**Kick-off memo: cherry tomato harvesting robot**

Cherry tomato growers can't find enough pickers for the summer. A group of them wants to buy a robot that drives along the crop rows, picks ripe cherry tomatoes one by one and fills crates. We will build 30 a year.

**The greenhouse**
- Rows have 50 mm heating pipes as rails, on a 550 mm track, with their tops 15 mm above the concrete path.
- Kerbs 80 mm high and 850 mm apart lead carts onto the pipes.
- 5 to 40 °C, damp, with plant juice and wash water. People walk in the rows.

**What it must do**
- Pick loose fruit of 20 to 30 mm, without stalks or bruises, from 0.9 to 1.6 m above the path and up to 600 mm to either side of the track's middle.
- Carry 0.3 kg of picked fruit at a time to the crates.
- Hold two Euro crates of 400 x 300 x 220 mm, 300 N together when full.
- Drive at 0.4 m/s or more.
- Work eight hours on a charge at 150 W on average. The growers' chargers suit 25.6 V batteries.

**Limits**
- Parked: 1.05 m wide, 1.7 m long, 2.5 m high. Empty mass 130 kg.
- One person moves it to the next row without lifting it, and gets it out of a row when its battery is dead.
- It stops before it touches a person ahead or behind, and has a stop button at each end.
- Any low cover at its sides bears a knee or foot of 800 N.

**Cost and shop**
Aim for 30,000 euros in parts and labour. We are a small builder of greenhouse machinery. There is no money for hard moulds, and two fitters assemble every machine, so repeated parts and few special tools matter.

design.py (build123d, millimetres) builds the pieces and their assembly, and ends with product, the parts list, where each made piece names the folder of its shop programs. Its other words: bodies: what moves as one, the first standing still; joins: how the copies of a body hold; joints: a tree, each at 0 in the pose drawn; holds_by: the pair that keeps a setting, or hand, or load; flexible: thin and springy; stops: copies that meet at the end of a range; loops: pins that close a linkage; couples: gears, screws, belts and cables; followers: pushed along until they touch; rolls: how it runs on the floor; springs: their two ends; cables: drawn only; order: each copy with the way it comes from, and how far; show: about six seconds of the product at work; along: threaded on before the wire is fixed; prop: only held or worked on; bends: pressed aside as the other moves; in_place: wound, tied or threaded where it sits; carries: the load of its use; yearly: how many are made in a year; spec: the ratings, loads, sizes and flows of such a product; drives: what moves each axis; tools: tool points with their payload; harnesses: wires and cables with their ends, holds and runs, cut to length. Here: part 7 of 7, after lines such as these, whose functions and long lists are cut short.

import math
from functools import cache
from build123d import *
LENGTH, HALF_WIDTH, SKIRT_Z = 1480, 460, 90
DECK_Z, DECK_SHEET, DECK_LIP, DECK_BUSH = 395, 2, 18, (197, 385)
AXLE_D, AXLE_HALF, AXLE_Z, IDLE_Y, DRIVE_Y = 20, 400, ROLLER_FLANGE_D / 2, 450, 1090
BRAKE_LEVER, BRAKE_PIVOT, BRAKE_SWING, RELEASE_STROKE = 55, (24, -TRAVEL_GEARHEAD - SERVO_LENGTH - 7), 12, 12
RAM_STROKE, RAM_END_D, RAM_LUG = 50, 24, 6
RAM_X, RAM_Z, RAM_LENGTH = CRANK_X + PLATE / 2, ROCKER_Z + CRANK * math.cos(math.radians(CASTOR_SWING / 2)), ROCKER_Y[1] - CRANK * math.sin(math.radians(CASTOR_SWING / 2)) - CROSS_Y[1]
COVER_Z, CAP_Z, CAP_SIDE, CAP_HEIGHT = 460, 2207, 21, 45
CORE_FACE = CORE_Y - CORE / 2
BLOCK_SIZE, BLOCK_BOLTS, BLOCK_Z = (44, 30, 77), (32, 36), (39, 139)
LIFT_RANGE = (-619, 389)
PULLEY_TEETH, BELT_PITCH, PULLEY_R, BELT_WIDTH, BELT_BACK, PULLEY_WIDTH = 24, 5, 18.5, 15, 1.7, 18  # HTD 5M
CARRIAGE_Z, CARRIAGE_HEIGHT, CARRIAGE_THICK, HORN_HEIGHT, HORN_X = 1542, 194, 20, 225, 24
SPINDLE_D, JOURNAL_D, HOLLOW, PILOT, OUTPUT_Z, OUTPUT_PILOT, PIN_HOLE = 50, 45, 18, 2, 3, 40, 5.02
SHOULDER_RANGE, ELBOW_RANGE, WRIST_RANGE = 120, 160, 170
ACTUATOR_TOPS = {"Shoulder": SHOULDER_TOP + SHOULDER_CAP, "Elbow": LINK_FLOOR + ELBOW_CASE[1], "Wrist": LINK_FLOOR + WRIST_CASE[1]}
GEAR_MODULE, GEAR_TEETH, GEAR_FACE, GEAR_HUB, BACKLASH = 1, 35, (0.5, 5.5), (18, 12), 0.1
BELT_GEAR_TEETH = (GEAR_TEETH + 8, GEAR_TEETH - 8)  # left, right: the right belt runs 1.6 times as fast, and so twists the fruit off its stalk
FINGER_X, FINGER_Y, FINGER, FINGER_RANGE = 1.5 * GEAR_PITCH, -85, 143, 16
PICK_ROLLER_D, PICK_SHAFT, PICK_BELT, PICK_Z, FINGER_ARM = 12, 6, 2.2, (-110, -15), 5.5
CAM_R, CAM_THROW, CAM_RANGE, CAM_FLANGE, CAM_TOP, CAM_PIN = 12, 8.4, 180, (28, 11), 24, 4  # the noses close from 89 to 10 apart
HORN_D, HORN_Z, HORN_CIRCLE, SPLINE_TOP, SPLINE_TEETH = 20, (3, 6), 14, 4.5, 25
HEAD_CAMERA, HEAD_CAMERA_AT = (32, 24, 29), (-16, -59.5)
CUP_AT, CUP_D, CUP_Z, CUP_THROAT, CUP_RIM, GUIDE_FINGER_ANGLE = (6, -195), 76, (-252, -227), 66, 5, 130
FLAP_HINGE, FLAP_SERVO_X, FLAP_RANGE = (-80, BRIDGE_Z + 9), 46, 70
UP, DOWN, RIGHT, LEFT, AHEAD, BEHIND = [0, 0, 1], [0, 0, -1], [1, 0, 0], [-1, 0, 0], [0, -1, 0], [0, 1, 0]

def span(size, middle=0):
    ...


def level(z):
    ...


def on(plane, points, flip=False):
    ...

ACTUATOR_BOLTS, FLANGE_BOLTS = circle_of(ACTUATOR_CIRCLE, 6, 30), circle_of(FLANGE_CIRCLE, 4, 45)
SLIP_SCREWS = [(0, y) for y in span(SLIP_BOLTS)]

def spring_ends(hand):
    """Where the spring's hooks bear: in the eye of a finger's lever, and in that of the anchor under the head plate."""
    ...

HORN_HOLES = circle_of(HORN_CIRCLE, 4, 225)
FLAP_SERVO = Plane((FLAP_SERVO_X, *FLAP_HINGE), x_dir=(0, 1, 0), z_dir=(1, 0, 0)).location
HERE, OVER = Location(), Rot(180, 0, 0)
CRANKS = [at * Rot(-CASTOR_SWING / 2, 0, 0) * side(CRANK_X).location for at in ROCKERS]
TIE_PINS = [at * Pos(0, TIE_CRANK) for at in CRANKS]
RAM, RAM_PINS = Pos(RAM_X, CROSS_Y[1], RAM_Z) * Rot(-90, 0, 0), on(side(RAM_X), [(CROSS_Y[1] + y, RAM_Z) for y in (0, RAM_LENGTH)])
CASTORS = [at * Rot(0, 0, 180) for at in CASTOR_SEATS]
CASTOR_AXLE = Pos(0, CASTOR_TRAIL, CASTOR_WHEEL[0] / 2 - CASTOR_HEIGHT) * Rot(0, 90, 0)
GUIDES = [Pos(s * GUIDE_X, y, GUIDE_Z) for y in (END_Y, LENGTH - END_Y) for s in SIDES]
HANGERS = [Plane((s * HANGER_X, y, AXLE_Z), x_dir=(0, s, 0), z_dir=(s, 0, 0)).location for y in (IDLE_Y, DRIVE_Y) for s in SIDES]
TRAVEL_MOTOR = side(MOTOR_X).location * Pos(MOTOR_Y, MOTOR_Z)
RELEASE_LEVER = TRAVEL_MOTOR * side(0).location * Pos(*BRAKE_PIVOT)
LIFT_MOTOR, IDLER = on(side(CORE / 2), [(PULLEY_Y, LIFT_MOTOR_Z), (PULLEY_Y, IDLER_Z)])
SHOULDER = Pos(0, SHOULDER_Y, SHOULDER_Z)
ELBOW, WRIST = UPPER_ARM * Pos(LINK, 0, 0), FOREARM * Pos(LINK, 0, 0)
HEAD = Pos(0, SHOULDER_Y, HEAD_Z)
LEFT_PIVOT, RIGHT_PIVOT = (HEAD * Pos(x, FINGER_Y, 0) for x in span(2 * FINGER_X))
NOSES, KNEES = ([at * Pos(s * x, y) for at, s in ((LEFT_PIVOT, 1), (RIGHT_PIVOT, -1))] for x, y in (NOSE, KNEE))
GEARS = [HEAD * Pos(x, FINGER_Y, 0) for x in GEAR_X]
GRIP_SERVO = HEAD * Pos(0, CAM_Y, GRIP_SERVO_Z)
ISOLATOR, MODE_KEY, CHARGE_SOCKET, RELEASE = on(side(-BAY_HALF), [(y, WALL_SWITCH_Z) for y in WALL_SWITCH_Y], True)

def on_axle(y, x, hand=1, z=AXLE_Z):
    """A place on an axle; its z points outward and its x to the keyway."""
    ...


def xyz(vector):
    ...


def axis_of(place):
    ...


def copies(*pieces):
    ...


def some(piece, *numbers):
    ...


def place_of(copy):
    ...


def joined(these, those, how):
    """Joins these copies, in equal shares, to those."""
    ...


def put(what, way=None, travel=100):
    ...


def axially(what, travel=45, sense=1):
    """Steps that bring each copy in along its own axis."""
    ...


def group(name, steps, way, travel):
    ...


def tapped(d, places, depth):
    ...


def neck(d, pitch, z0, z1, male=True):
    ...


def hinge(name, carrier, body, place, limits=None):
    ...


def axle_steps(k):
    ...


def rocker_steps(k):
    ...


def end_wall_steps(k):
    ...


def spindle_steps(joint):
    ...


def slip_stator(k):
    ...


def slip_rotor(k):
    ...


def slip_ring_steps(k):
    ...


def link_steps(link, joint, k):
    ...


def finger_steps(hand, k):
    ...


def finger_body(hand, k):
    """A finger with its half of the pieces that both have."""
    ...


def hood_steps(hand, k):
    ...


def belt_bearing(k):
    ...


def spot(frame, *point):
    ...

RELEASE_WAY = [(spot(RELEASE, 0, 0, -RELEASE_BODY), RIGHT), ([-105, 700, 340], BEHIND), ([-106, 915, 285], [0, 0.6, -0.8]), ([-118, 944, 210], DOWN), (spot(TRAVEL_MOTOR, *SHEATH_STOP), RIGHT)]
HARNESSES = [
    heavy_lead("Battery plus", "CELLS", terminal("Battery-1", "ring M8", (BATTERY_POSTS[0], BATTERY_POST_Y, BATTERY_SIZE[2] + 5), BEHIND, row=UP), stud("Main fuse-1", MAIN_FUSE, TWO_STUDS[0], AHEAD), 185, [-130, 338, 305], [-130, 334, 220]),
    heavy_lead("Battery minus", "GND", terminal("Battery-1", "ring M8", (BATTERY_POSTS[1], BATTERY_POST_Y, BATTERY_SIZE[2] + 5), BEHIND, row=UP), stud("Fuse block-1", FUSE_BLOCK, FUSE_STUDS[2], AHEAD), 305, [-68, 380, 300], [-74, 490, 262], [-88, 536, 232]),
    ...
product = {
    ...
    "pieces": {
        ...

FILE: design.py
        "Wrist spindle": {"folder": "joint_spindle", "material": "aluminium 7075-T6", "finish": "aluminium"},
        "Wrist actuator": {"bought": "hollow-shaft bus servo actuator 24 V 20 W, 100:1 spur gearbox, 2 N m rated, 5 N m peak, absolute magnetic encoder, CAN driver", "finish": "#18181a anodised", "material": "aluminium", "grams": 170,
            "threads": tapped(3, on(level(ACTUATOR_TOPS["Wrist"]), SLIP_SCREWS), 7)},
        "Wrist output": {"bought": "hollow-shaft bus servo actuator 24 V 20 W, 100:1 spur gearbox, 2 N m rated, 5 N m peak, absolute magnetic encoder, CAN driver", "finish": "steel", "material": "steel", "grams": 90, "threads": tapped(5, on(level(OUTPUT_Z - PILOT), FLANGE_BOLTS), -12)},
        "Wrist actuator screw": {"bought": "ISO4762 M3x20", "finish": "stainless steel"},
        "Shoulder seal": {"bought": "V-ring seal for a shaft of 50", "finish": "black rubber", "material": "rubber NBR", "grams": 4},
        "Shoulder dowel": {"bought": "ISO2338 5x12"},
        "Shoulder flange screw": {"bought": "ISO4762 M5x40", "finish": "stainless steel"},
        "Elbow seal": {"bought": "V-ring seal for a shaft of 50", "finish": "black rubber", "material": "rubber NBR", "grams": 4},
        "Elbow dowel": {"bought": "ISO2338 5x12"},
        "Elbow flange screw": {"bought": "ISO4762 M5x40", "finish": "stainless steel"},
        "Wrist seal": {"bought": "V-ring seal for a shaft of 50", "finish": "black rubber", "material": "rubber NBR", "grams": 4},
        "Wrist dowel": {"bought": "ISO2338 5x12"},
        "Wrist flange screw": {"bought": "ISO4762 M5x40", "finish": "stainless steel"},
        "Slip ring": {"bought": "capsule slip ring 16 mm, gold contacts: two 10 A rings, two for CAN, and a 50 ohm coax way to 3 GHz; sockets on the stator, leads on the rotor", "finish": "black plastic", "material": "PC", "grams": 28},
        "Slip ring rotor": {"bought": "capsule slip ring 16 mm, gold contacts: two 10 A rings, two for CAN, and a 50 ohm coax way to 3 GHz; sockets on the stator, leads on the rotor", "finish": "brass", "material": "brass", "grams": 8},
        "Slip ring driver": {"folder": "slip_ring_driver", "material": "rubber NBR", "finish": "black rubber"},
        "Slip ring screw, nylon patch": {"bought": "ISO7380 M3x8", "finish": "stainless steel"},
        "Head plate": {"folder": "head_plate", "material": "aluminium 6061-T6", "finish": "#18181a anodised"},
        "Head body": {"folder": "head_body", "material": "PA12", "finish": "#6c6a70 paint"},
        "Head body screw": {"bought": "ISO4762 M3x12", "finish": "stainless steel"},
        "Right cheek": {"folder": "right_cheek", "material": "PA12", "finish": "#55565c paint"},
        "Left cheek": {"folder": "left_cheek", "material": "PA12", "finish": "#55565c paint"},
        "Cheek screw": {"bought": "ISO7380 M3x10", "finish": "stainless steel"},
        "Stay insert": {"bought": "INSERT M3x4"},
        "Stay screw": {"bought": "ISO7380 M3x8", "finish": "stainless steel"},
        "Apron": {"folder": "apron", "material": "aluminium 5052-H32", "finish": "#8e909b paint"},
        "Apron insert": {"bought": "INSERT M3x4"},
        "Apron screw": {"bought": "ISO7380 M3x6", "finish": "stainless steel"},
        "Head camera": {"bought": "short-range stereo camera, GMSL with power over coax, 1.5 W", "finish": "black plastic", "material": "aluminium", "grams": 45, "threads": tapped(3, on(level(-HEAD_CAMERA[2] / 2), [(x, 12) for x in span(18)]), -6)},
        "Head camera screw": {"bought": "ISO7380 M3x8", "finish": "stainless steel"},
        "Head board": {"folder": "head_board", "material": "FR4", "finish": "green plastic"},
        "Head board screw": {"bought": "TAPPING 2.2x6.5", "finish": "stainless steel"},
        "Picker motor": {"bought": "DC gear motor 24 V 10 W, 30:1 gearbox, 300 rpm, 0.3 N m, with encoder and suppression capacitors", "finish": "steel", "material": "steel", "grams": 100, "threads": tapped(3, on(Plane.XY, [(0, y) for y in span(17)]), 6)},
        "Picker motor shaft": {"bought": "DC gear motor 24 V 10 W, 30:1 gearbox, 300 rpm, 0.3 N m, with encoder and suppression capacitors", "finish": "steel", "material": "steel", "grams": 6},
        "Picker motor screw": {"bought": "ISO10642 M3x12", "finish": "stainless steel"},
        "Picker gear": {"folder": "picker_gear", "material": "acetal (POM)", "finish": "white plastic"},
        "Left belt gear": {"folder": "left_belt_gear", "material": "acetal (POM)", "finish": "white plastic"},
        "Right belt gear": {"folder": "right_belt_gear", "material": "acetal (POM)", "finish": "white plastic"},
        "Gear set screw, thread lock": {"bought": "ISO4026 M3x6", "finish": "stainless steel"},
        "Idler gear": {"folder": "idler_gear", "material": "acetal (POM)", "finish": "white plastic"},
        "Idler gear pin": {"bought": "ISO2338 6x20"},
        "Gear cover": {"folder": "gear_cover", "material": "PA12", "finish": "black plastic"},
        "Gear cover screw": {"bought": "ISO7380 M3x8", "finish": "stainless steel"},
        "Belt bearing outer ring": {"bought": "BEARING 686"},
        "Belt bearing inner ring": {"bought": "BEARING 686"},
        "Belt shaft": {"folder": "belt_shaft", "material": "stainless steel 303", "finish": "stainless steel"},
        "Drive roller": {"folder": "drive_roller", "material": "aluminium 6061-T6", "finish": "aluminium"},
        "Roller set screw, thread lock": {"bought": "ISO4026 M3x3", "finish": "stainless steel"},
        "Left finger": {"folder": "left_finger", "material": "PA12", "finish": "black plastic"},
        "Right finger": {"folder": "right_finger", "material": "PA12", "finish": "black plastic"},
        "Nose pin": {"folder": "nose_pin", "material": "aluminium 6061-T6", "finish": "aluminium"},
        "Nose washer": {"bought": "ISO7089 M3", "finish": "stainless steel"},
        "Nose screw, thread lock": {"bought": "ISO7380 M3x12", "finish": "stainless steel"},
        "Nose roller": {"folder": "nose_roller", "material": "acetal (POM)", "finish": "white plastic"},
        "Knee pin": {"folder": "nose_pin", "material": "aluminium 6061-T6", "finish": "aluminium"},
        "Knee roller": {"folder": "nose_roller", "material": "acetal (POM)", "finish": "white plastic"},
        "Picking belt": {"bought": "toothed belt 2GT, 94 wide, 332 long, food-grade urethane with aramid cords, nylon-faced teeth and a 0.8 silicone cover", "finish": "#14c8a8 rubber", "material": "TPU", "grams": 66},
        "Glide plate": {"folder": "glide_plate", "material": "acetal (POM)", "finish": "white plastic"},
        "Glide insert": {"bought": "INSERT M3x4"},
        "Glide screw": {"bought": "ISO10642 M3x8", "finish": "stainless steel"},
        "Finger spring": {"folder": "finger_spring", "material": "stainless steel 304", "finish": "stainless steel"},
        "Spring anchor": {"folder": "spring_anchor", "material": "PA12", "finish": "black plastic"},
        "Anchor screw, thread lock": {"bought": "ISO4762 M4x25", "finish": "stainless steel"},
        "Tie post": {"bought": "anchor post 6 x 50 with M3 stud, for a cable tie", "finish": "stainless steel", "material": "stainless steel 304", "grams": 12, "threads": neck(3, 0.5, 0, -5)},
        "Finger servo": {"bought": "standard servo 5 V, metal gears, 1.8 N m at its stall current of 1.7 A, potentiometer feedback, with lead", "finish": "black plastic", "material": "ABS", "grams": 58},
        "Finger servo output": {"bought": "standard servo 5 V, metal gears, 1.8 N m at its stall current of 1.7 A, potentiometer feedback, with lead", "finish": "brass", "material": "brass", "grams": 2, "threads": tapped(3, [Pos(0, 0, SPLINE_TOP)], 6)},
        "Finger servo screw": {"bought": "TAPPING 2.9x9.5", "finish": "stainless steel"},
        "Servo horn": {"bought": "aluminium servo disc horn 20, 25 tooth spline, four M3 on a circle of 14", "finish": "aluminium", "material": "aluminium", "grams": 3, "threads": tapped(3, on(level(HORN_Z[1]), HORN_HOLES), HORN_Z[1] - HORN_Z[0])},
        "Flap servo": {"bought": "mini servo 5 V, metal gears, 0.5 N m stall, potentiometer feedback, with lead", "finish": "black plastic", "material": "ABS", "grams": 24},
        "Flap servo output": {"bought": "mini servo 5 V, metal gears, 0.5 N m stall, potentiometer feedback, with lead", "finish": "brass", "material": "brass", "grams": 2, "threads": tapped(3, [Pos(0, 0, 12.4)], 8)},
        "Flap servo screw": {"bought": "TAPPING 2.2x9.5", "finish": "stainless steel"},
        "Finger cam": {"folder": "finger_cam", "material": "acetal (POM)", "finish": "white plastic"},
        "Cam screw, thread lock": {"bought": "ISO4762 M3x16", "finish": "stainless steel"},
        "Cam pin": {"bought": "ISO2338 4x18"},
        "Tray": {"folder": "tray", "material": "PA12", "finish": "#8f8896 plastic"},
        "Tray insert": {"bought": "INSERT M3x4"},
        "Tray screw": {"bought": "ISO7380 M3x8", "finish": "stainless steel"},
        "Flap": {"folder": "flap", "material": "PA12", "finish": "#8f8896 plastic"},
        "Horn screw, thread lock": {"bought": "ISO7380 M3x6", "finish": "stainless steel"},
        "Flap pin": {"bought": "ISO2338 3x20"},
    },
    "bodies": {
        "cart": copies("Side rail"),
        "guide roller 1": ["Guide roller-1", "Grease screw-1"],
        "guide roller 2": ["Guide roller-2", "Grease screw-2"],
        "guide roller 3": ["Guide roller-3", "Grease screw-3"],
        "guide roller 4": ["Guide roller-4", "Grease screw-4"],
        **{f"{end} rocker": [f"{piece}-{k}" for piece in ("Rocker tube", "Rocker crank", "Rocker end", "Pivot shims", "Tie rod screw, thread lock", *more)]
           + [copy for piece in ("Castor arm", "Castor plate", "Castor nut", "Pivot screw, thread lock") for copy in some(piece, 2 * k - 1, 2 * k)] for k, end, more in ((1, "front", ()), (2, "rear", ("Ram pin", "Ram pin nut")))},
        "tie rod": ["Tie rod-1"],
        "ram": ["Castor ram-1"],
        "ram rod": ["Castor ram rod-1"],
        "castor 1": ["Castor fork-1"],
        "castor 2": ["Castor fork-2"],
        "castor 3": ["Castor fork-3"],
        "castor 4": ["Castor fork-4"],
        "castor wheel 1": ["Castor wheel-1"],
        "castor wheel 2": ["Castor wheel-2"],
        "castor wheel 3": ["Castor wheel-3"],
        "castor wheel 4": ["Castor wheel-4"],
        "idle axle": ["Axle-1", "Rail roller-1", "Rail roller-2", "Roller key-1", "Roller key-2", "Shaft collar-1", "Shaft collar-2", "Shaft collar-3", "Shaft collar-4", "Axle bearing ring-1",
            "Axle bearing ring-2", "Ring set screw-1", "Ring set screw-2"],
        "drive axle": copies("Sprocket key", "Axle sprocket") + ["Axle-2", "Rail roller-3", "Rail roller-4", "Roller key-3", "Roller key-4", "Shaft collar-5", "Shaft collar-6", "Shaft collar-7", "Shaft collar-8", "Axle bearing ring-3",
            "Axle bearing ring-4", "Ring set screw-3", "Ring set screw-4", "Hub set screw, thread lock-1"],
        "travel output": copies("Travel motor shaft", "Motor sprocket") + ["Hub set screw, thread lock-2"],
        "brake lever": ["Brake lever-1"],
        "release knob": ["Release knob-1"],
        "lift pulley": copies("Lift motor shaft", "Lift pulley") + ["Hub set screw, thread lock-3"],
        "carriage": copies("Lift block", "Moving end screw", "Carriage plate", "Block screw", "Belt clamp", "Belt clamp screw", "Neck", "Neck screw", "Neck dowel", "Shoulder plate dowel", "Shoulder plate", "Shoulder plate screw",
            "Camera boom", "Boom screw, thread lock", "Boom nut", "Camera hub", "Camera hub screw, thread lock", "Right hood", "Left hood", "Hood screw", "Row camera",
            "Lamp", "Hood insert", "Ear screw", "Beam cover", "Beam cover screw", "Shoulder housing", "Shoulder bearing outer ring", "Shoulder actuator", "Shoulder actuator screw") + ["Chain end-2"] + slip_stator(1),
        "lift idler": copies("Idler pulley"),
        "upper arm": copies("Upper arm tie mount", "Shoulder bearing inner ring", "Shoulder output", "Shoulder spindle", "Upper arm", "Stop pad", "Upper arm gasket", "Upper arm top lid", "Upper arm bottom lid",
            "Upper arm top screw", "Upper arm bottom screw", "Elbow housing", "Elbow bearing outer ring", "Elbow bearing shim", "Elbow stop pin", "Elbow actuator",
            "Elbow actuator screw", "Shoulder seal", "Shoulder dowel", "Shoulder flange screw") + slip_rotor(1) + slip_stator(2),
        "forearm": copies("Forearm tie mount", "Elbow bearing inner ring", "Elbow spindle", "Elbow output", "Forearm", "Forearm gasket", "Forearm top lid", "Forearm bottom lid", "Forearm top screw",
            "Forearm bottom screw", "Wrist housing", "Wrist bearing outer ring", "Wrist bearing shim", "Wrist stop pin", "Wrist actuator", "Wrist actuator screw",
            "Elbow seal", "Elbow dowel", "Elbow flange screw") + slip_rotor(2) + slip_stator(3),
        "head": copies("Wrist bearing inner ring", "Wrist spindle", "Wrist output", "Wrist seal", "Wrist dowel", "Wrist flange screw", "Head plate", "Head body", "Head body screw",
            "Right cheek", "Left cheek", "Cheek screw", "Stay insert", "Stay screw", "Apron", "Apron insert", "Apron screw", "Head camera", "Head camera screw", "Head board",
            "Head board screw", "Picker motor", "Picker motor screw", "Idler gear pin", "Gear cover", "Gear cover screw", "Belt bearing outer ring", "Finger spring",
            "Spring anchor", "Anchor screw, thread lock", "Cam pin", "Tie post", "Finger servo", "Finger servo screw", "Flap servo", "Flap servo screw", "Tray", "Tray insert", "Tray screw", "Flap pin") + slip_rotor(3),
        "picker gear": copies("Picker motor shaft") + ["Picker gear-1", "Gear set screw, thread lock-2"],
        "left belt shaft": ["Left belt gear-1", "Gear set screw, thread lock-1", "Belt bearing inner ring-1", "Belt bearing inner ring-2", "Belt shaft-1", "Drive roller-1", "Roller set screw, thread lock-1"],
        "right belt shaft": ["Right belt gear-1", "Gear set screw, thread lock-3", "Belt bearing inner ring-3", "Belt bearing inner ring-4", "Belt shaft-2", "Drive roller-2", "Roller set screw, thread lock-2"],
        "idler gear": copies("Idler gear"),
        "left finger": finger_body("Left", 1),  # each picking belt also runs round its finger
        "right finger": finger_body("Right", 2),
        "left nose roller": ["Nose roller-1"],
        "right nose roller": ["Nose roller-2"],
        "left knee roller": ["Knee roller-1"],
        "right knee roller": ["Knee roller-2"],
        "finger cam": copies("Finger servo output", "Servo horn", "Finger cam", "Cam screw, thread lock") + ["Horn screw, thread lock-2"],
        "flap": copies("Flap servo output", "Flap") + ["Horn screw, thread lock-1"],
    },
    "harnesses": HARNESSES,
    "cables": [  # the brake release's sheath and its wire
        {"d": 5, "finish": "black plastic", "through": [["cart", *point] for point in RELEASE_WAY]},
        {"d": 1.5, "finish": "stainless steel", "through": [["release knob", spot(RELEASE, 0, 0, -26), RIGHT], *[["cart", *point] for point in RELEASE_WAY], ["brake lever", spot(RELEASE_LEVER, BRAKE_LEVER, -4.5, 0), RIGHT]]},
    ],
    "joins": [
        # MIG fillet welds
        *[[tube, rail, "weld"] for tube in copies("End tube", "Cross tube") for rail in copies("Side rail")],
        *[[copy, f"Side rail-{k % 2 + 1}", "weld"] for k, copy in enumerate(copies("Axle hanger", "Rocker lug"))],
        *[join for piece in ("Rocker crank", "Rocker end", "Castor arm") for join in joined(copies(piece), copies("Rocker tube"), "weld")],
        *joined(copies("Bracket gusset"), copies("Side rail"), "weld"), *joined(copies("Bracket gusset"), copies("Cover bracket")[4:], "weld"),
        *joined(copies("Cover bracket"), copies("End tube", "Side rail"), "weld"),
        *joined(copies("Guide post"), copies("End tube"), "weld"),
        *joined(copies("Scanner plate"), copies("End tube"), "weld"),
        ["Sensor bracket-1", "End tube-2", "weld"], ["Sensor bracket-2", "Cross tube-1", "weld"], ["Battery tray-1", "Cross tube-1", "weld"], ["Ram lug-1", "Cross tube-2", "weld"],
        ["Battery tray-1", "End tube-1", "weld"], ["Motor plate-1", "Cross tube-2", "weld"], ["Jack lug-1", "Cross tube-2", "weld"], ["Jack lug-1", "Motor plate-1", "weld"],
        ["Mast pad-1", "Cross tube-3", "weld"], ["Mast pad-1", "End tube-2", "weld"],
        # Rivet nuts are upset behind the tube's wall; they are drawn without the bulge
        *[[nut, min(copies("End tube", "Cross tube"), key=lambda tube: abs(place_of(tube).position.Y - place_of(nut).position.Y)), "crimp"] for nut in copies("Rivet nut")],
        *joined(copies("Tube plug"), copies("End tube"), "press"),
        *joined(copies("Shaft collar"), copies("Axle"), "clamp"),
        *joined(copies("Edge trim"), copies("Right wall", "Left wall", "Right wall"), "clamp"),
        *joined(copies("Pivot bush"), copies("Rocker lug"), "press"),
        *joined(copies("Terminal boot"), ["Battery-1"], "press"),
        *joined(copies("Foot dowel"), ["Mast pad-1"], "press"),
        # Self-clinching: pressed until the sheet flows into an undercut, which isn't drawn
        *joined(copies("Board standoff", "Unit nut"), ["Electrics tray-1"], "press"),
        *joined(copies("Cover nut"), copies("Cover bracket"), "press"),
        *joined(copies("Deck nut"), ["Deck-1"], "press"),
        *joined(copies("Mast stay nut"), ["Mast stay-1"], "press"),
        *joined(copies("Ledge nut"), copies("Right wall", "Left wall"), "press"),
        *joined(copies("End wall nut"), copies("End wall"), "press"),
        *joined(copies("Boom nut"), ["Camera boom-1"], "press"),
        # Knurled inserts are melted in with a hot tip, not pressed cold
        *joined(copies("Corner insert"), [f"{hand} corner block-{k}" for k in (1, 2) for hand in ("Right", "Left")], "press"),
        *joined(copies("Hood insert"), copies("Right hood", "Left hood"), "press"),
        *joined(copies("Apron insert", "Stay insert"), ["Head body-1"], "press"),
        *joined(copies("Tray insert"), ["Tray-1"], "press"),
        *joined(copies("Glide insert"), copies("Left finger", "Right finger"), "press"),
        # Brushes, seals, crate guides, the filter and tie mounts stick by adhesive tape, which isn't drawn
        *joined(copies("Pod seal"), copies("Right wall", "Left wall"), "glue"), *joined(copies("Crate guide"), ["Deck-1"], "glue"), ["Fan filter-1", "Electrics tray-1", "glue"],
        *joined(copies("Right slot brush", "Left slot brush"), copies("Right mast cover", "Left mast cover"), "glue"),
        *[join for mount, carrier in (("Mast", "Mast core"), ("Foot", "Mast foot"), ("Wall", "Right wall"), ("Frame", "End tube"), ("Upper arm", "Upper arm"), ("Forearm", "Forearm")) for join in joined(copies(f"{mount} tie mount"), copies(carrier), "glue")],
        ["Screen plug-1", "Screen-1", "press"],  # only plugged in, and held by the socket's springs
        ["Cable bush-1", "Deck-1", "snap"],
        *joined(copies("Crate"), ["Deck-1"], "rests"),
        ["Shoulder bearing outer ring-1", "Shoulder housing-1", "press"], *joined(copies("Stop pad"), ["Upper arm-1"], "glue"),
        *[join for j in ("Elbow", "Wrist") for join in joined(copies(f"{j} bearing outer ring", f"{j} stop pin"), [f"{j} housing-1"], "press")],
        *joined(copies("Neck dowel", "Shoulder plate dowel"), ["Neck-1"], "press"),
        *[join for mates in (copies("Slip ring rotor"), copies("Shoulder output", "Elbow output", "Wrist output")) for join in joined(copies("Slip ring driver"), mates, "press")],
        # Only the dowels are pressed: the inner rings are pushed on and clamped endwise, and the V-ring is stretched on
        *[join for j in ("Shoulder", "Elbow", "Wrist") for join in joined(copies(f"{j} bearing inner ring", f"{j} dowel", f"{j} seal"), [f"{j} spindle-1"], "press")],
        *joined(copies("Belt bearing outer ring"), ["Head plate-1", "Left cheek-1", "Head plate-1", "Right cheek-1"], "press"),
        *joined(copies("Belt bearing inner ring"), copies("Belt shaft"), "press"),  # a push fit on the ground shaft, size on size
        ["Idler gear pin-1", "Head plate-1", "press"], ["Cam pin-1", "Head plate-1", "press"], ["Flap pin-1", "Tray-1", "press"],
        ["Flap-1", "Flap servo output-1", "press"],  # the servo's spline cuts its own teeth into this bore
    ],
    "joints": [
        hinge("travel", "cart", "drive axle", on_axle(DRIVE_Y, 0)),
        hinge("travel motor", "cart", "travel output", TRAVEL_MOTOR),
        {"name": "brake release", "type": "slide", "on": "cart", "moves": "release knob", "at": xyz(RELEASE.position), "axis": LEFT, "range": [0, RELEASE_STROKE], "holds_by": ["Release barrel-1", "Release knob-1"]},
        hinge("brake lever", "cart", "brake lever", RELEASE_LEVER * OVER, (0, BRAKE_SWING)),
        hinge("idle axle", "cart", "idle axle", on_axle(IDLE_Y, 0)),
        *[hinge(f"{end} rocker", "cart", f"{end} rocker", at) for end, at in zip(("front", "rear"), CRANKS)],
        hinge("tie rod", "rear rocker", "tie rod", TIE_PINS[1]),
        hinge("ram", "cart", "ram", RAM_PINS[0]),
        {"name": "castor lift", "type": "slide", "on": "ram", "moves": "ram rod", "at": spot(RAM, 0, 0, RAM_LENGTH - 60), "axis": BEHIND, "range": [0, RAM_STROKE]},
        *[hinge(f"castor {k}", "front rocker" if k < 3 else "rear rocker", f"castor {k}", at) for k, at in enumerate(CASTORS, 1)],
        *[hinge(f"castor wheel {k}", f"castor {k}", f"castor wheel {k}", at * CASTOR_AXLE) for k, at in enumerate(CASTORS, 1)],
        *[hinge(f"guide roller {k}", "cart", f"guide roller {k}", at) for k, at in enumerate(GUIDES, 1)],
        {"name": "lift", "type": "slide", "on": "cart", "moves": "carriage", "at": [0, CORE_FACE - 10, CARRIAGE_Z + sum(BLOCK_Z) / 2], "axis": UP, "range": list(LIFT_RANGE)},
        hinge("lift pulley", "cart", "lift pulley", LIFT_MOTOR),
        hinge("lift idler", "cart", "lift idler", IDLER),
        # Just past these ranges the shoulder's lug meets its pads, and the other stop pins the ends of their grooves.
        hinge("shoulder", "carriage", "upper arm", SHOULDER, span(2 * SHOULDER_RANGE)),
        hinge("elbow", "upper arm", "forearm", ELBOW, span(2 * ELBOW_RANGE)),
        hinge("wrist", "forearm", "head", WRIST, span(2 * WRIST_RANGE)),  # with the arm folded the mast leaves only about 135 each way
        hinge("picker", "head", "picker gear", GEARS[2]),
        hinge("idler gear", "head", "idler gear", GEARS[1]),
        hinge("left belt", "head", "left belt shaft", LEFT_PIVOT),
        hinge("right belt", "head", "right belt shaft", RIGHT_PIVOT),
        hinge("grip", "head", "finger cam", GRIP_SERVO, (0, CAM_RANGE)),
        hinge("left finger", "head", "left finger", LEFT_PIVOT, (0, FINGER_RANGE)),
        hinge("right finger", "head", "right finger", RIGHT_PIVOT, (-FINGER_RANGE, 0)),
        *[hinge(f"{hand} {name}", f"{hand} finger", f"{hand} {name} roller", at * Pos(0, 0, PICK_Z[1])) for name, places in (("nose", NOSES), ("knee", KNEES)) for hand, at in zip(("left", "right"), places)],
        hinge("flap", "head", "flap", HEAD * FLAP_SERVO, (0, FLAP_RANGE)),
    ],
    "stops": [{"joint": "lift", "at": at, "between": ["Carriage plate-1", buffer]} for at, buffer in zip(LIFT_RANGE, copies("Lift buffer"))],
    "loops": [{"between": bodies, "at": xyz(at.position), "axis": RIGHT} for bodies, at in ((["ram rod", "rear rocker"], RAM_PINS[1]), (["tie rod", "front rocker"], TIE_PINS[0]))],
    "couples": [
        {"follows": "travel motor", "drive": "travel", "between": ["Motor sprocket-1", "Axle sprocket-1"], "belt": "Drive chain-1"},
        {"follows": "brake lever", "drive": "brake release", "ratio": BRAKE_SWING / RELEASE_STROKE, "cable": True},
        # The pulley drives the lift; the belt's teeth pull in the carriage plate's grooves, where the plain clamp keeps them
        {"follows": "lift pulley", "drive": "lift", "ratio": -360 / (PULLEY_TEETH * BELT_PITCH), "between": ["Lift pulley-1", "Belt clamp-1"], "belt": "Lift belt-1"},
        {"follows": "lift idler", "drive": "lift pulley", "between": ["Idler pulley-1", "Lift pulley-1"], "belt": "Lift belt-1"},
        {"follows": "right belt", "drive": "picker", "ratio": -GEAR_TEETH / BELT_GEAR_TEETH[1], "between": ["Right belt gear-1", "Picker gear-1"]},
        {"follows": "idler gear", "drive": "picker", "ratio": -1, "between": ["Idler gear-1", "Picker gear-1"]},
        {"follows": "left belt", "drive": "idler gear", "ratio": -GEAR_TEETH / BELT_GEAR_TEETH[0], "between": ["Left belt gear-1", "Idler gear-1"]},
        *[{"follows": f"{hand} {name.lower()}", "drive": f"{hand} belt", "between": [f"{name} roller-{k}", f"Drive roller-{k}"], "belt": f"Picking belt-{k}"} for name in ("Nose", "Knee") for k, hand in ((1, "left"), (2, "right"))],
    ],
    "followers": [{"joint": "left finger", "between": ["Left finger-1", "Finger cam-1"], "toward": 1}, {"joint": "right finger", "between": ["Right finger-1", "Finger cam-1"], "toward": -1}],
    "springs": [{"copy": f"Finger spring-{k}", "from": [body, xyz(HEAD.position + spring_ends(s)[0])], "to": ["head", xyz(HEAD.position + spring_ends(s)[1])]} for k, s, body in ((1, -1, "left finger"), (2, 1, "right finger"))],
    "bends": [[brush, "Neck-1"] for brush in copies("Right slot brush", "Left slot brush")] + [["Energy chain-1", "Chain end-2"]],
    # On the path it runs on the rollers' flanges; on the pipes, whose tops stand 15 above the path, the treads carry it, and the raised castors clear them by 9.
    "rolls": {"along": AHEAD, "wheels": [["travel", *some("Rail roller", 3, 4)], ["idle axle", *some("Rail roller", 1, 2)]], "driven_by": "travel"},
    "drives": [
        {"joint": "travel", "by": ["Travel motor-1", "Travel motor shaft-1"], "rated": 12, "peak": 30, "speed": 570, "brake": True},  # the peak is the motor's own; its servo drive limits it to 12
        {"joint": "lift", "by": ["Lift motor-1", "Lift motor shaft-1"], "rated": 280, "peak": 450, "speed": 500, "brake": True},
        {"joint": "castor lift", "by": ["Castor ram-1", "Castor ram rod-1"], "rated": 2000, "peak": 2000, "speed": 8},  # with full crates it asks 1350 N at most
        {"joint": "shoulder", "by": ["Shoulder actuator-1", "Shoulder output-1"], "rated": 8, "peak": 20, "speed": 180, "brake": True},
        {"joint": "elbow", "by": ["Elbow actuator-1", "Elbow output-1"], "rated": 4, "peak": 10, "speed": 180, "brake": True},
        {"joint": "wrist", "by": ["Wrist actuator-1", "Wrist output-1"], "rated": 2, "peak": 5, "speed": 240},
        {"joint": "picker", "by": ["Picker motor-1", "Picker motor shaft-1"], "rated": 0.3, "peak": 0.45, "speed": 1800},
        {"joint": "grip", "by": ["Finger servo-1", "Finger servo output-1"], "rated": 0.7, "peak": 1.8, "speed": 300},
        {"joint": "flap", "by": ["Flap servo-1", "Flap servo output-1"], "rated": 0.2, "peak": 0.5, "speed": 140},
    ],
    "tools": [{"on": "Tray-1", "at": xyz(HEAD.position + (CUP_AT[0], CUP_AT[1] - CUP_D / 2, CUP_Z[1])), "payload_kg": 0.3}],
    "carries": [{"on": ["Deck-1"], "newtons": 300}],  # two full crates
    "order": [
        # The welded frame; it is powder coated before the rivet nuts go in
        put(copies("Side rail")), put(copies("Cross tube"), UP), put("End tube-1", AHEAD), put("End tube-2", BEHIND),
        *axially("Axle hanger", 80), put(copies("Rocker lug", "Guide post", "Motor plate", "Sensor bracket", "Scanner plate", "Battery tray"), DOWN, 160), put("Jack lug-1", DOWN), put(copies("Mast pad", "Ram lug"), UP),
        *[step for k, bracket in enumerate(copies("Cover bracket"), 1) for step in group(f"bracket {k}", [put(bracket), *axially(some("Cover nut", 2 * k - 1, 2 * k), 130)], UP, 100)],
        put(copies("Bracket gusset"), DOWN), put(copies("Rivet nut", "Foot dowel"), UP), *axially("Tube plug"), *axially("Pivot bush", 30, -1),
        # Running gear
        *group("front rocker", rocker_steps(1), DOWN, 200), *group("rear rocker", rocker_steps(2), DOWN, 200), put(copies("Pivot shims"), DOWN), *axially("Pivot screw, thread lock"),
        put("Tie rod-1", UP), *axially("Tie rod screw, thread lock"), put(copies("Castor ram", "Castor ram rod"), UP), *axially("Ram pin", 60), *axially("Ram pin nut"),
        put(copies("Scanner"), DOWN), *axially("Scanner screw, nylon patch"),
        put(copies("Guide roller"), DOWN), put(copies("Guide washer"), DOWN), *axially("Guide bolt, thread lock", 60), *axially("Grease screw"),
        put(copies("Pipe sensor"), DOWN), *axially("Sensor nut", 100),
        *group("idle axle", axle_steps(1), DOWN, 160), *group("drive axle", axle_steps(2), DOWN, 160),
        *[put([f"Axle bearing housing-{k}", f"Axle bearing ring-{k}"], axis_of(at)) for k, at in enumerate(HANGERS, 1)], *axially("Bearing washer", 120), *axially("Bearing screw", 120), *axially("Ring set screw"),
        *group("travel drive", [put("Motor slide-1"), put(copies("Travel motor", "Travel motor shaft", "Brake lever"), LEFT), *axially("Travel motor washer"), *axially("Travel motor screw"),
                                put("Motor sprocket-1", RIGHT), *axially(["Hub set screw, thread lock-2"], 100)], DOWN, 160), put("Chain guard-1", DOWN), *axially("Guard screw", 30),
        # The slide hangs on its rear screw while the chain goes on and is tensioned
        *axially(["Slide washer-3"], 30), *axially(["Slide screw-3"], 30), {"put": ["Drive chain-1"], "in_place": "threaded"}, *axially("Jack screw"), *axially(some("Slide washer", 1, 2), 30), *axially(some("Slide screw", 1, 2), 30),
        # Mast and lift
        *group("mast", [put("Mast core-1"), put("Mast foot-1", DOWN), *axially("Core screw"), put(copies("Slot nut"), UP, 2000), put("Nut bar-1", UP, 1320),
                        put("Lift rail-1", AHEAD), *axially("Rail screw", 130), put(copies("Lift block"), UP, 700)], UP, 100), *axially("Foot washer"), *axially("Foot screw"), *axially("Foot tie mount", 120),
        put(copies("Cover post", "Limit switch"), AHEAD), *axially("Post screw", 90), *axially("Limit switch screw"),
        {"put": ["Lift buffer-1"], "path": [[0, 0, 15], [0, -80, 0]]},
        *group("lift drive", [put("Lift motor plate-1"), put(copies("Lift motor", "Lift motor shaft"), LEFT), *axially("Lift motor screw"), put("Lift pulley-1", RIGHT), *axially(["Hub set screw, thread lock-3"])], AHEAD, 200),
        *group("lift idler", [put("Idler plate-1"), put(copies("Idler sleeve", "Idler pulley"), RIGHT), *axially("Idler screw, thread lock")], RIGHT, 100), *axially("Lift plate screw"),
        *group("carriage", [put("Carriage plate-1"), *group("neck", [put("Neck-1"), *axially(copies("Neck dowel", "Shoulder plate dowel"))], AHEAD, 100), *axially("Neck screw")], AHEAD, 150), *axially("Block screw", 150),
        {"put": ["Lift belt-1"], "in_place": "threaded"}, put("Belt clamp-1", AHEAD, 150), *axially("Belt clamp screw", 150), *axially("Pulley guard"), *axially("Pulley guard screw, thread lock"),
        put("Chain bracket-1", LEFT), *axially("Chain bracket screw"), put(copies("Energy chain", "Chain end"), LEFT), *axially("Fixed end screw"), *axially("Moving end screw", 150),
        *group("mast head", [put("Mast head-1"), put("Lift buffer-2", DOWN)], UP, 100), *axially("Mast head screw"), *axially("Tension screw"), *axially(copies("Mast tie mount", "Frame tie mount")),
        # Electrics
        *group("electrics", [put("Electrics tray-1"), put(copies("Board standoff", "Unit nut", "Fan filter"), DOWN), put(copies("Control board", "Main fuse", "Contactor", "Inrush limiter", "Fuse block", "Servo drive", "Safety relay", "Converter", "Computer", "Fan"), UP),
                             *axially(copies("Unit screw, thread lock", "Fan screw, thread lock", "Control board screw"), 120)], UP, 200), *axially("Electrics tray screw", 120),
        put("Battery-1", UP, 250), put("Battery strap-1", UP, 200), *axially("Strap screw", 180),
        *group("right wall", [put("Right wall-1"), *axially(copies("Ledge nut")[:5] + some("Wall tie mount", 1, 3, 4, 5, 6)), {"put": ["Edge trim-1"], "path": [[0, 0, 12], [40, 0, 0]]}], UP, 200),
        *group("left wall", [put("Left wall-1"), *axially(copies("Ledge nut")[5:]), {"put": ["Edge trim-2"], "path": [[0, 0, 12], [-40, 0, 0]]}, put(copies("Isolator", "Mode key switch", "Charge socket"), LEFT),
                             put(copies("Release barrel", "Release knob"), LEFT), *axially(some("Panel nut", 2, 3, 4, 5), 60)], UP, 200), *axially("Wall foot screw"),

        put(copies("Terminal boot"), UP), *group("mast stay", [put("Mast stay-1"), *axially("Mast stay nut")], AHEAD, 1200), *axially("Mast stay screw"), *axially("Stay post screw, thread lock"),
        put("Pod ledge-1", RIGHT), put("Pod ledge-2", LEFT), put(copies("Bearer spacer"), UP), put(copies("Pod bearer"), UP),
        *axially(copies("Ledge screw", "Bearer screw, thread lock", "Bearer end screw, thread lock")), put("Pod seal-1", RIGHT), put("Pod seal-2", LEFT),
        # Arm
        put("Shoulder plate-1", DOWN), *axially("Shoulder plate screw"),
        *group("shoulder", [put("Shoulder housing-1"), put(copies("Shoulder bearing outer ring", "Shoulder bearing inner ring"), UP),
                            *spindle_steps("Shoulder"), put(copies("Shoulder actuator", "Shoulder output"), UP)], UP, 200), *axially("Shoulder actuator screw"), *slip_ring_steps(1),
        *group("upper arm", [*link_steps("Upper arm", "Elbow", 2), put(copies("Stop pad"), UP)], DOWN, 100), *axially("Shoulder flange screw", 100), put("Upper arm bottom lid-1", DOWN), *axially("Upper arm bottom screw"),
        *group("forearm", [*link_steps("Forearm", "Wrist", 3), put("Forearm gasket-1", UP), put("Forearm top lid-1", UP), *axially("Forearm top screw")], DOWN, 100), *axially("Elbow flange screw", 100),
        *[{"put": [copy], "path": [[0, 0, 10], [0, -200, 0]]} for copy in copies("Upper arm gasket", "Upper arm top lid")], *axially("Upper arm top screw", 120),
        put("Forearm bottom lid-1", DOWN), *axially("Forearm bottom screw"),
        # Head
        *group("picker", [put("Head plate-1"), put(belt_bearing(1), UP), put(belt_bearing(3), UP), put("Idler gear pin-1", UP), put(copies("Picker motor", "Picker motor shaft"), DOWN), *axially("Picker motor screw"), put(copies("Spring anchor", "Tie post", "Cam pin"), DOWN), *axially("Anchor screw, thread lock", 70),
                          *group("left finger", finger_steps("Left", 1), DOWN, 120), *group("right finger", finger_steps("Right", 2), DOWN, 120),
                          *[put(gear, UP) for gear in copies("Left belt gear", "Picker gear", "Right belt gear", "Idler gear")], *axially("Gear set screw, thread lock", 120), put("Gear cover-1", UP), *axially("Gear cover screw"), put(copies("Finger spring"), DOWN, 130)], DOWN, 100),
        *axially("Wrist flange screw", 170),
        *group("head body", [put("Head body-1"), *axially(copies("Apron insert", "Stay insert")), put(copies("Head camera", "Head board"), UP), *axially("Head camera screw"), *axially("Head board screw", 100),
                             put(copies("Finger servo", "Finger servo output"), UP), *axially("Finger servo screw"), put("Servo horn-1", UP), *axially(["Horn screw, thread lock-2"]), put("Finger cam-1", UP), *axially("Cam screw, thread lock"),
                             put("Apron-1", BEHIND), *axially("Apron screw")], DOWN, 150), *axially("Head body screw", 120),
        *group("left cheek", [put("Left cheek-1"), put(belt_bearing(2), UP, 150)], DOWN, 150),
        *group("right cheek", [put("Right cheek-1"), put(belt_bearing(4), UP, 150),
                               *group("tray", [put("Tray-1"), *axially("Tray insert"), put(copies("Flap servo", "Flap servo output"), UP), *axially("Flap servo screw"),
                                               {"put": ["Flap-1"], "path": [[6, 0, 0], [0, 60, 0]]}, put("Flap pin-1", LEFT), *axially(["Horn screw, thread lock-1"])], LEFT, 200), *axially("Tray screw")], DOWN, 150),
        *axially(copies("Cheek screw", "Stay screw")),
        # Hood and covers
        *group("boom", [put("Camera boom-1"), *axially("Boom nut"), *axially("Camera hub"), *axially("Camera hub screw, thread lock")], UP, 150), *axially("Boom screw, thread lock"),
        *group("right hood", hood_steps("Right", 1), RIGHT, 150), *group("left hood", hood_steps("Left", 2), LEFT, 150), *axially("Hood screw"),
        put("Beam cover-1", UP, 150), *axially("Beam cover screw"),
        *group("right mast cover", [put("Right mast cover-1"), {"put": ["Right slot brush-1"], "path": [[0, 10, 0], [-60, 0, 0]]}], RIGHT, 110),
        *group("left mast cover", [put("Left mast cover-1"), {"put": ["Left slot brush-1"], "path": [[0, 10, 0], [60, 0, 0]]}], LEFT, 110), *axially("Mast cover screw"),
        put("Mast cap-1", UP), *axially("Mast cap screw", 60),
        *group("rear end wall", [*end_wall_steps(2), put("Ledge filler-1", BEHIND), *axially("Filler screw")], AHEAD, 1200), *group("front end wall", end_wall_steps(1), AHEAD, 300), *axially("End wall screw"), *axially(["Wall tie mount-2"]), put("Edge trim-3", LEFT),
        {"group": "deck", "steps": [put("Deck-1"), *axially(copies("Deck nut", "Crate guide"))]}, {"put": ["@deck"], "path": [[0, 0, -DECK_LIP], [0, -1200, 0]]}, *axially("Deck screw"),
        *group("console", [put("Console-1"), put("Button plate-1", AHEAD), put("Button backing-1", BEHIND), *axially("Button plate screw"), put(copies("Start button", "Power button"), AHEAD), put(["Emergency stop-1", "Emergency stop head-1"], UP),
                           *axially([*copies("Button nut"), "Panel nut-1"], 80), *axially("Screen saddle"), *axially(copies("Screen", "Screen glass")), *axially("Screen backing", 150, -1), *axially("Screen screw", 150)], AHEAD, 300),
        put("Screen plug-1", RIGHT), *axially("Cable bush"),
        *group("rear cover", [put("Rear cover-1"), put(["Emergency stop-2", "Emergency stop head-2"], UP), *axially(["Panel nut-6"], 60)], BEHIND, 300), put("Pod-1", RIGHT, 300), put("Pod-2", LEFT, 300), *axially("Skin screw"), *axially("Top screw"),
        put(copies("Crate"), UP, 320),
    ],
    "show": [
        {"move": {"travel": 300, "lift": 150}, "seconds": 1},
        {"move": {"shoulder": 40, "elbow": -114, "wrist": 164}, "seconds": 1.2},
        {"move": {"shoulder": 62, "elbow": -140, "wrist": 130, "lift": 60}, "seconds": 0.6},
        {"move": {"grip": CAM_RANGE, "picker": 900}, "seconds": 0.8},
        {"move": {"grip": 0, "shoulder": -28, "elbow": -124, "wrist": 152}, "seconds": 1},
        {"move": {"lift": -600}, "seconds": 1.4},
        {"move": {"flap": FLAP_RANGE}, "seconds": 0.6},
        {"move": {"flap": 0, "lift": -350}, "seconds": 0.6},
        {"move": {"lift": 0, "shoulder": 0, "elbow": 0, "wrist": 0}, "seconds": 1},
        {"move": {"castor lift": 32}, "seconds": 4},
    ],
    "spec": {"grams": 100000, "size": [2 * HALF_WIDTH, None, CAP_Z + CAP_HEIGHT], "volts": 25.6, "watts": 150, "run_hours": 8, "use": "greenhouse", "celsius": [5, 40]},
}
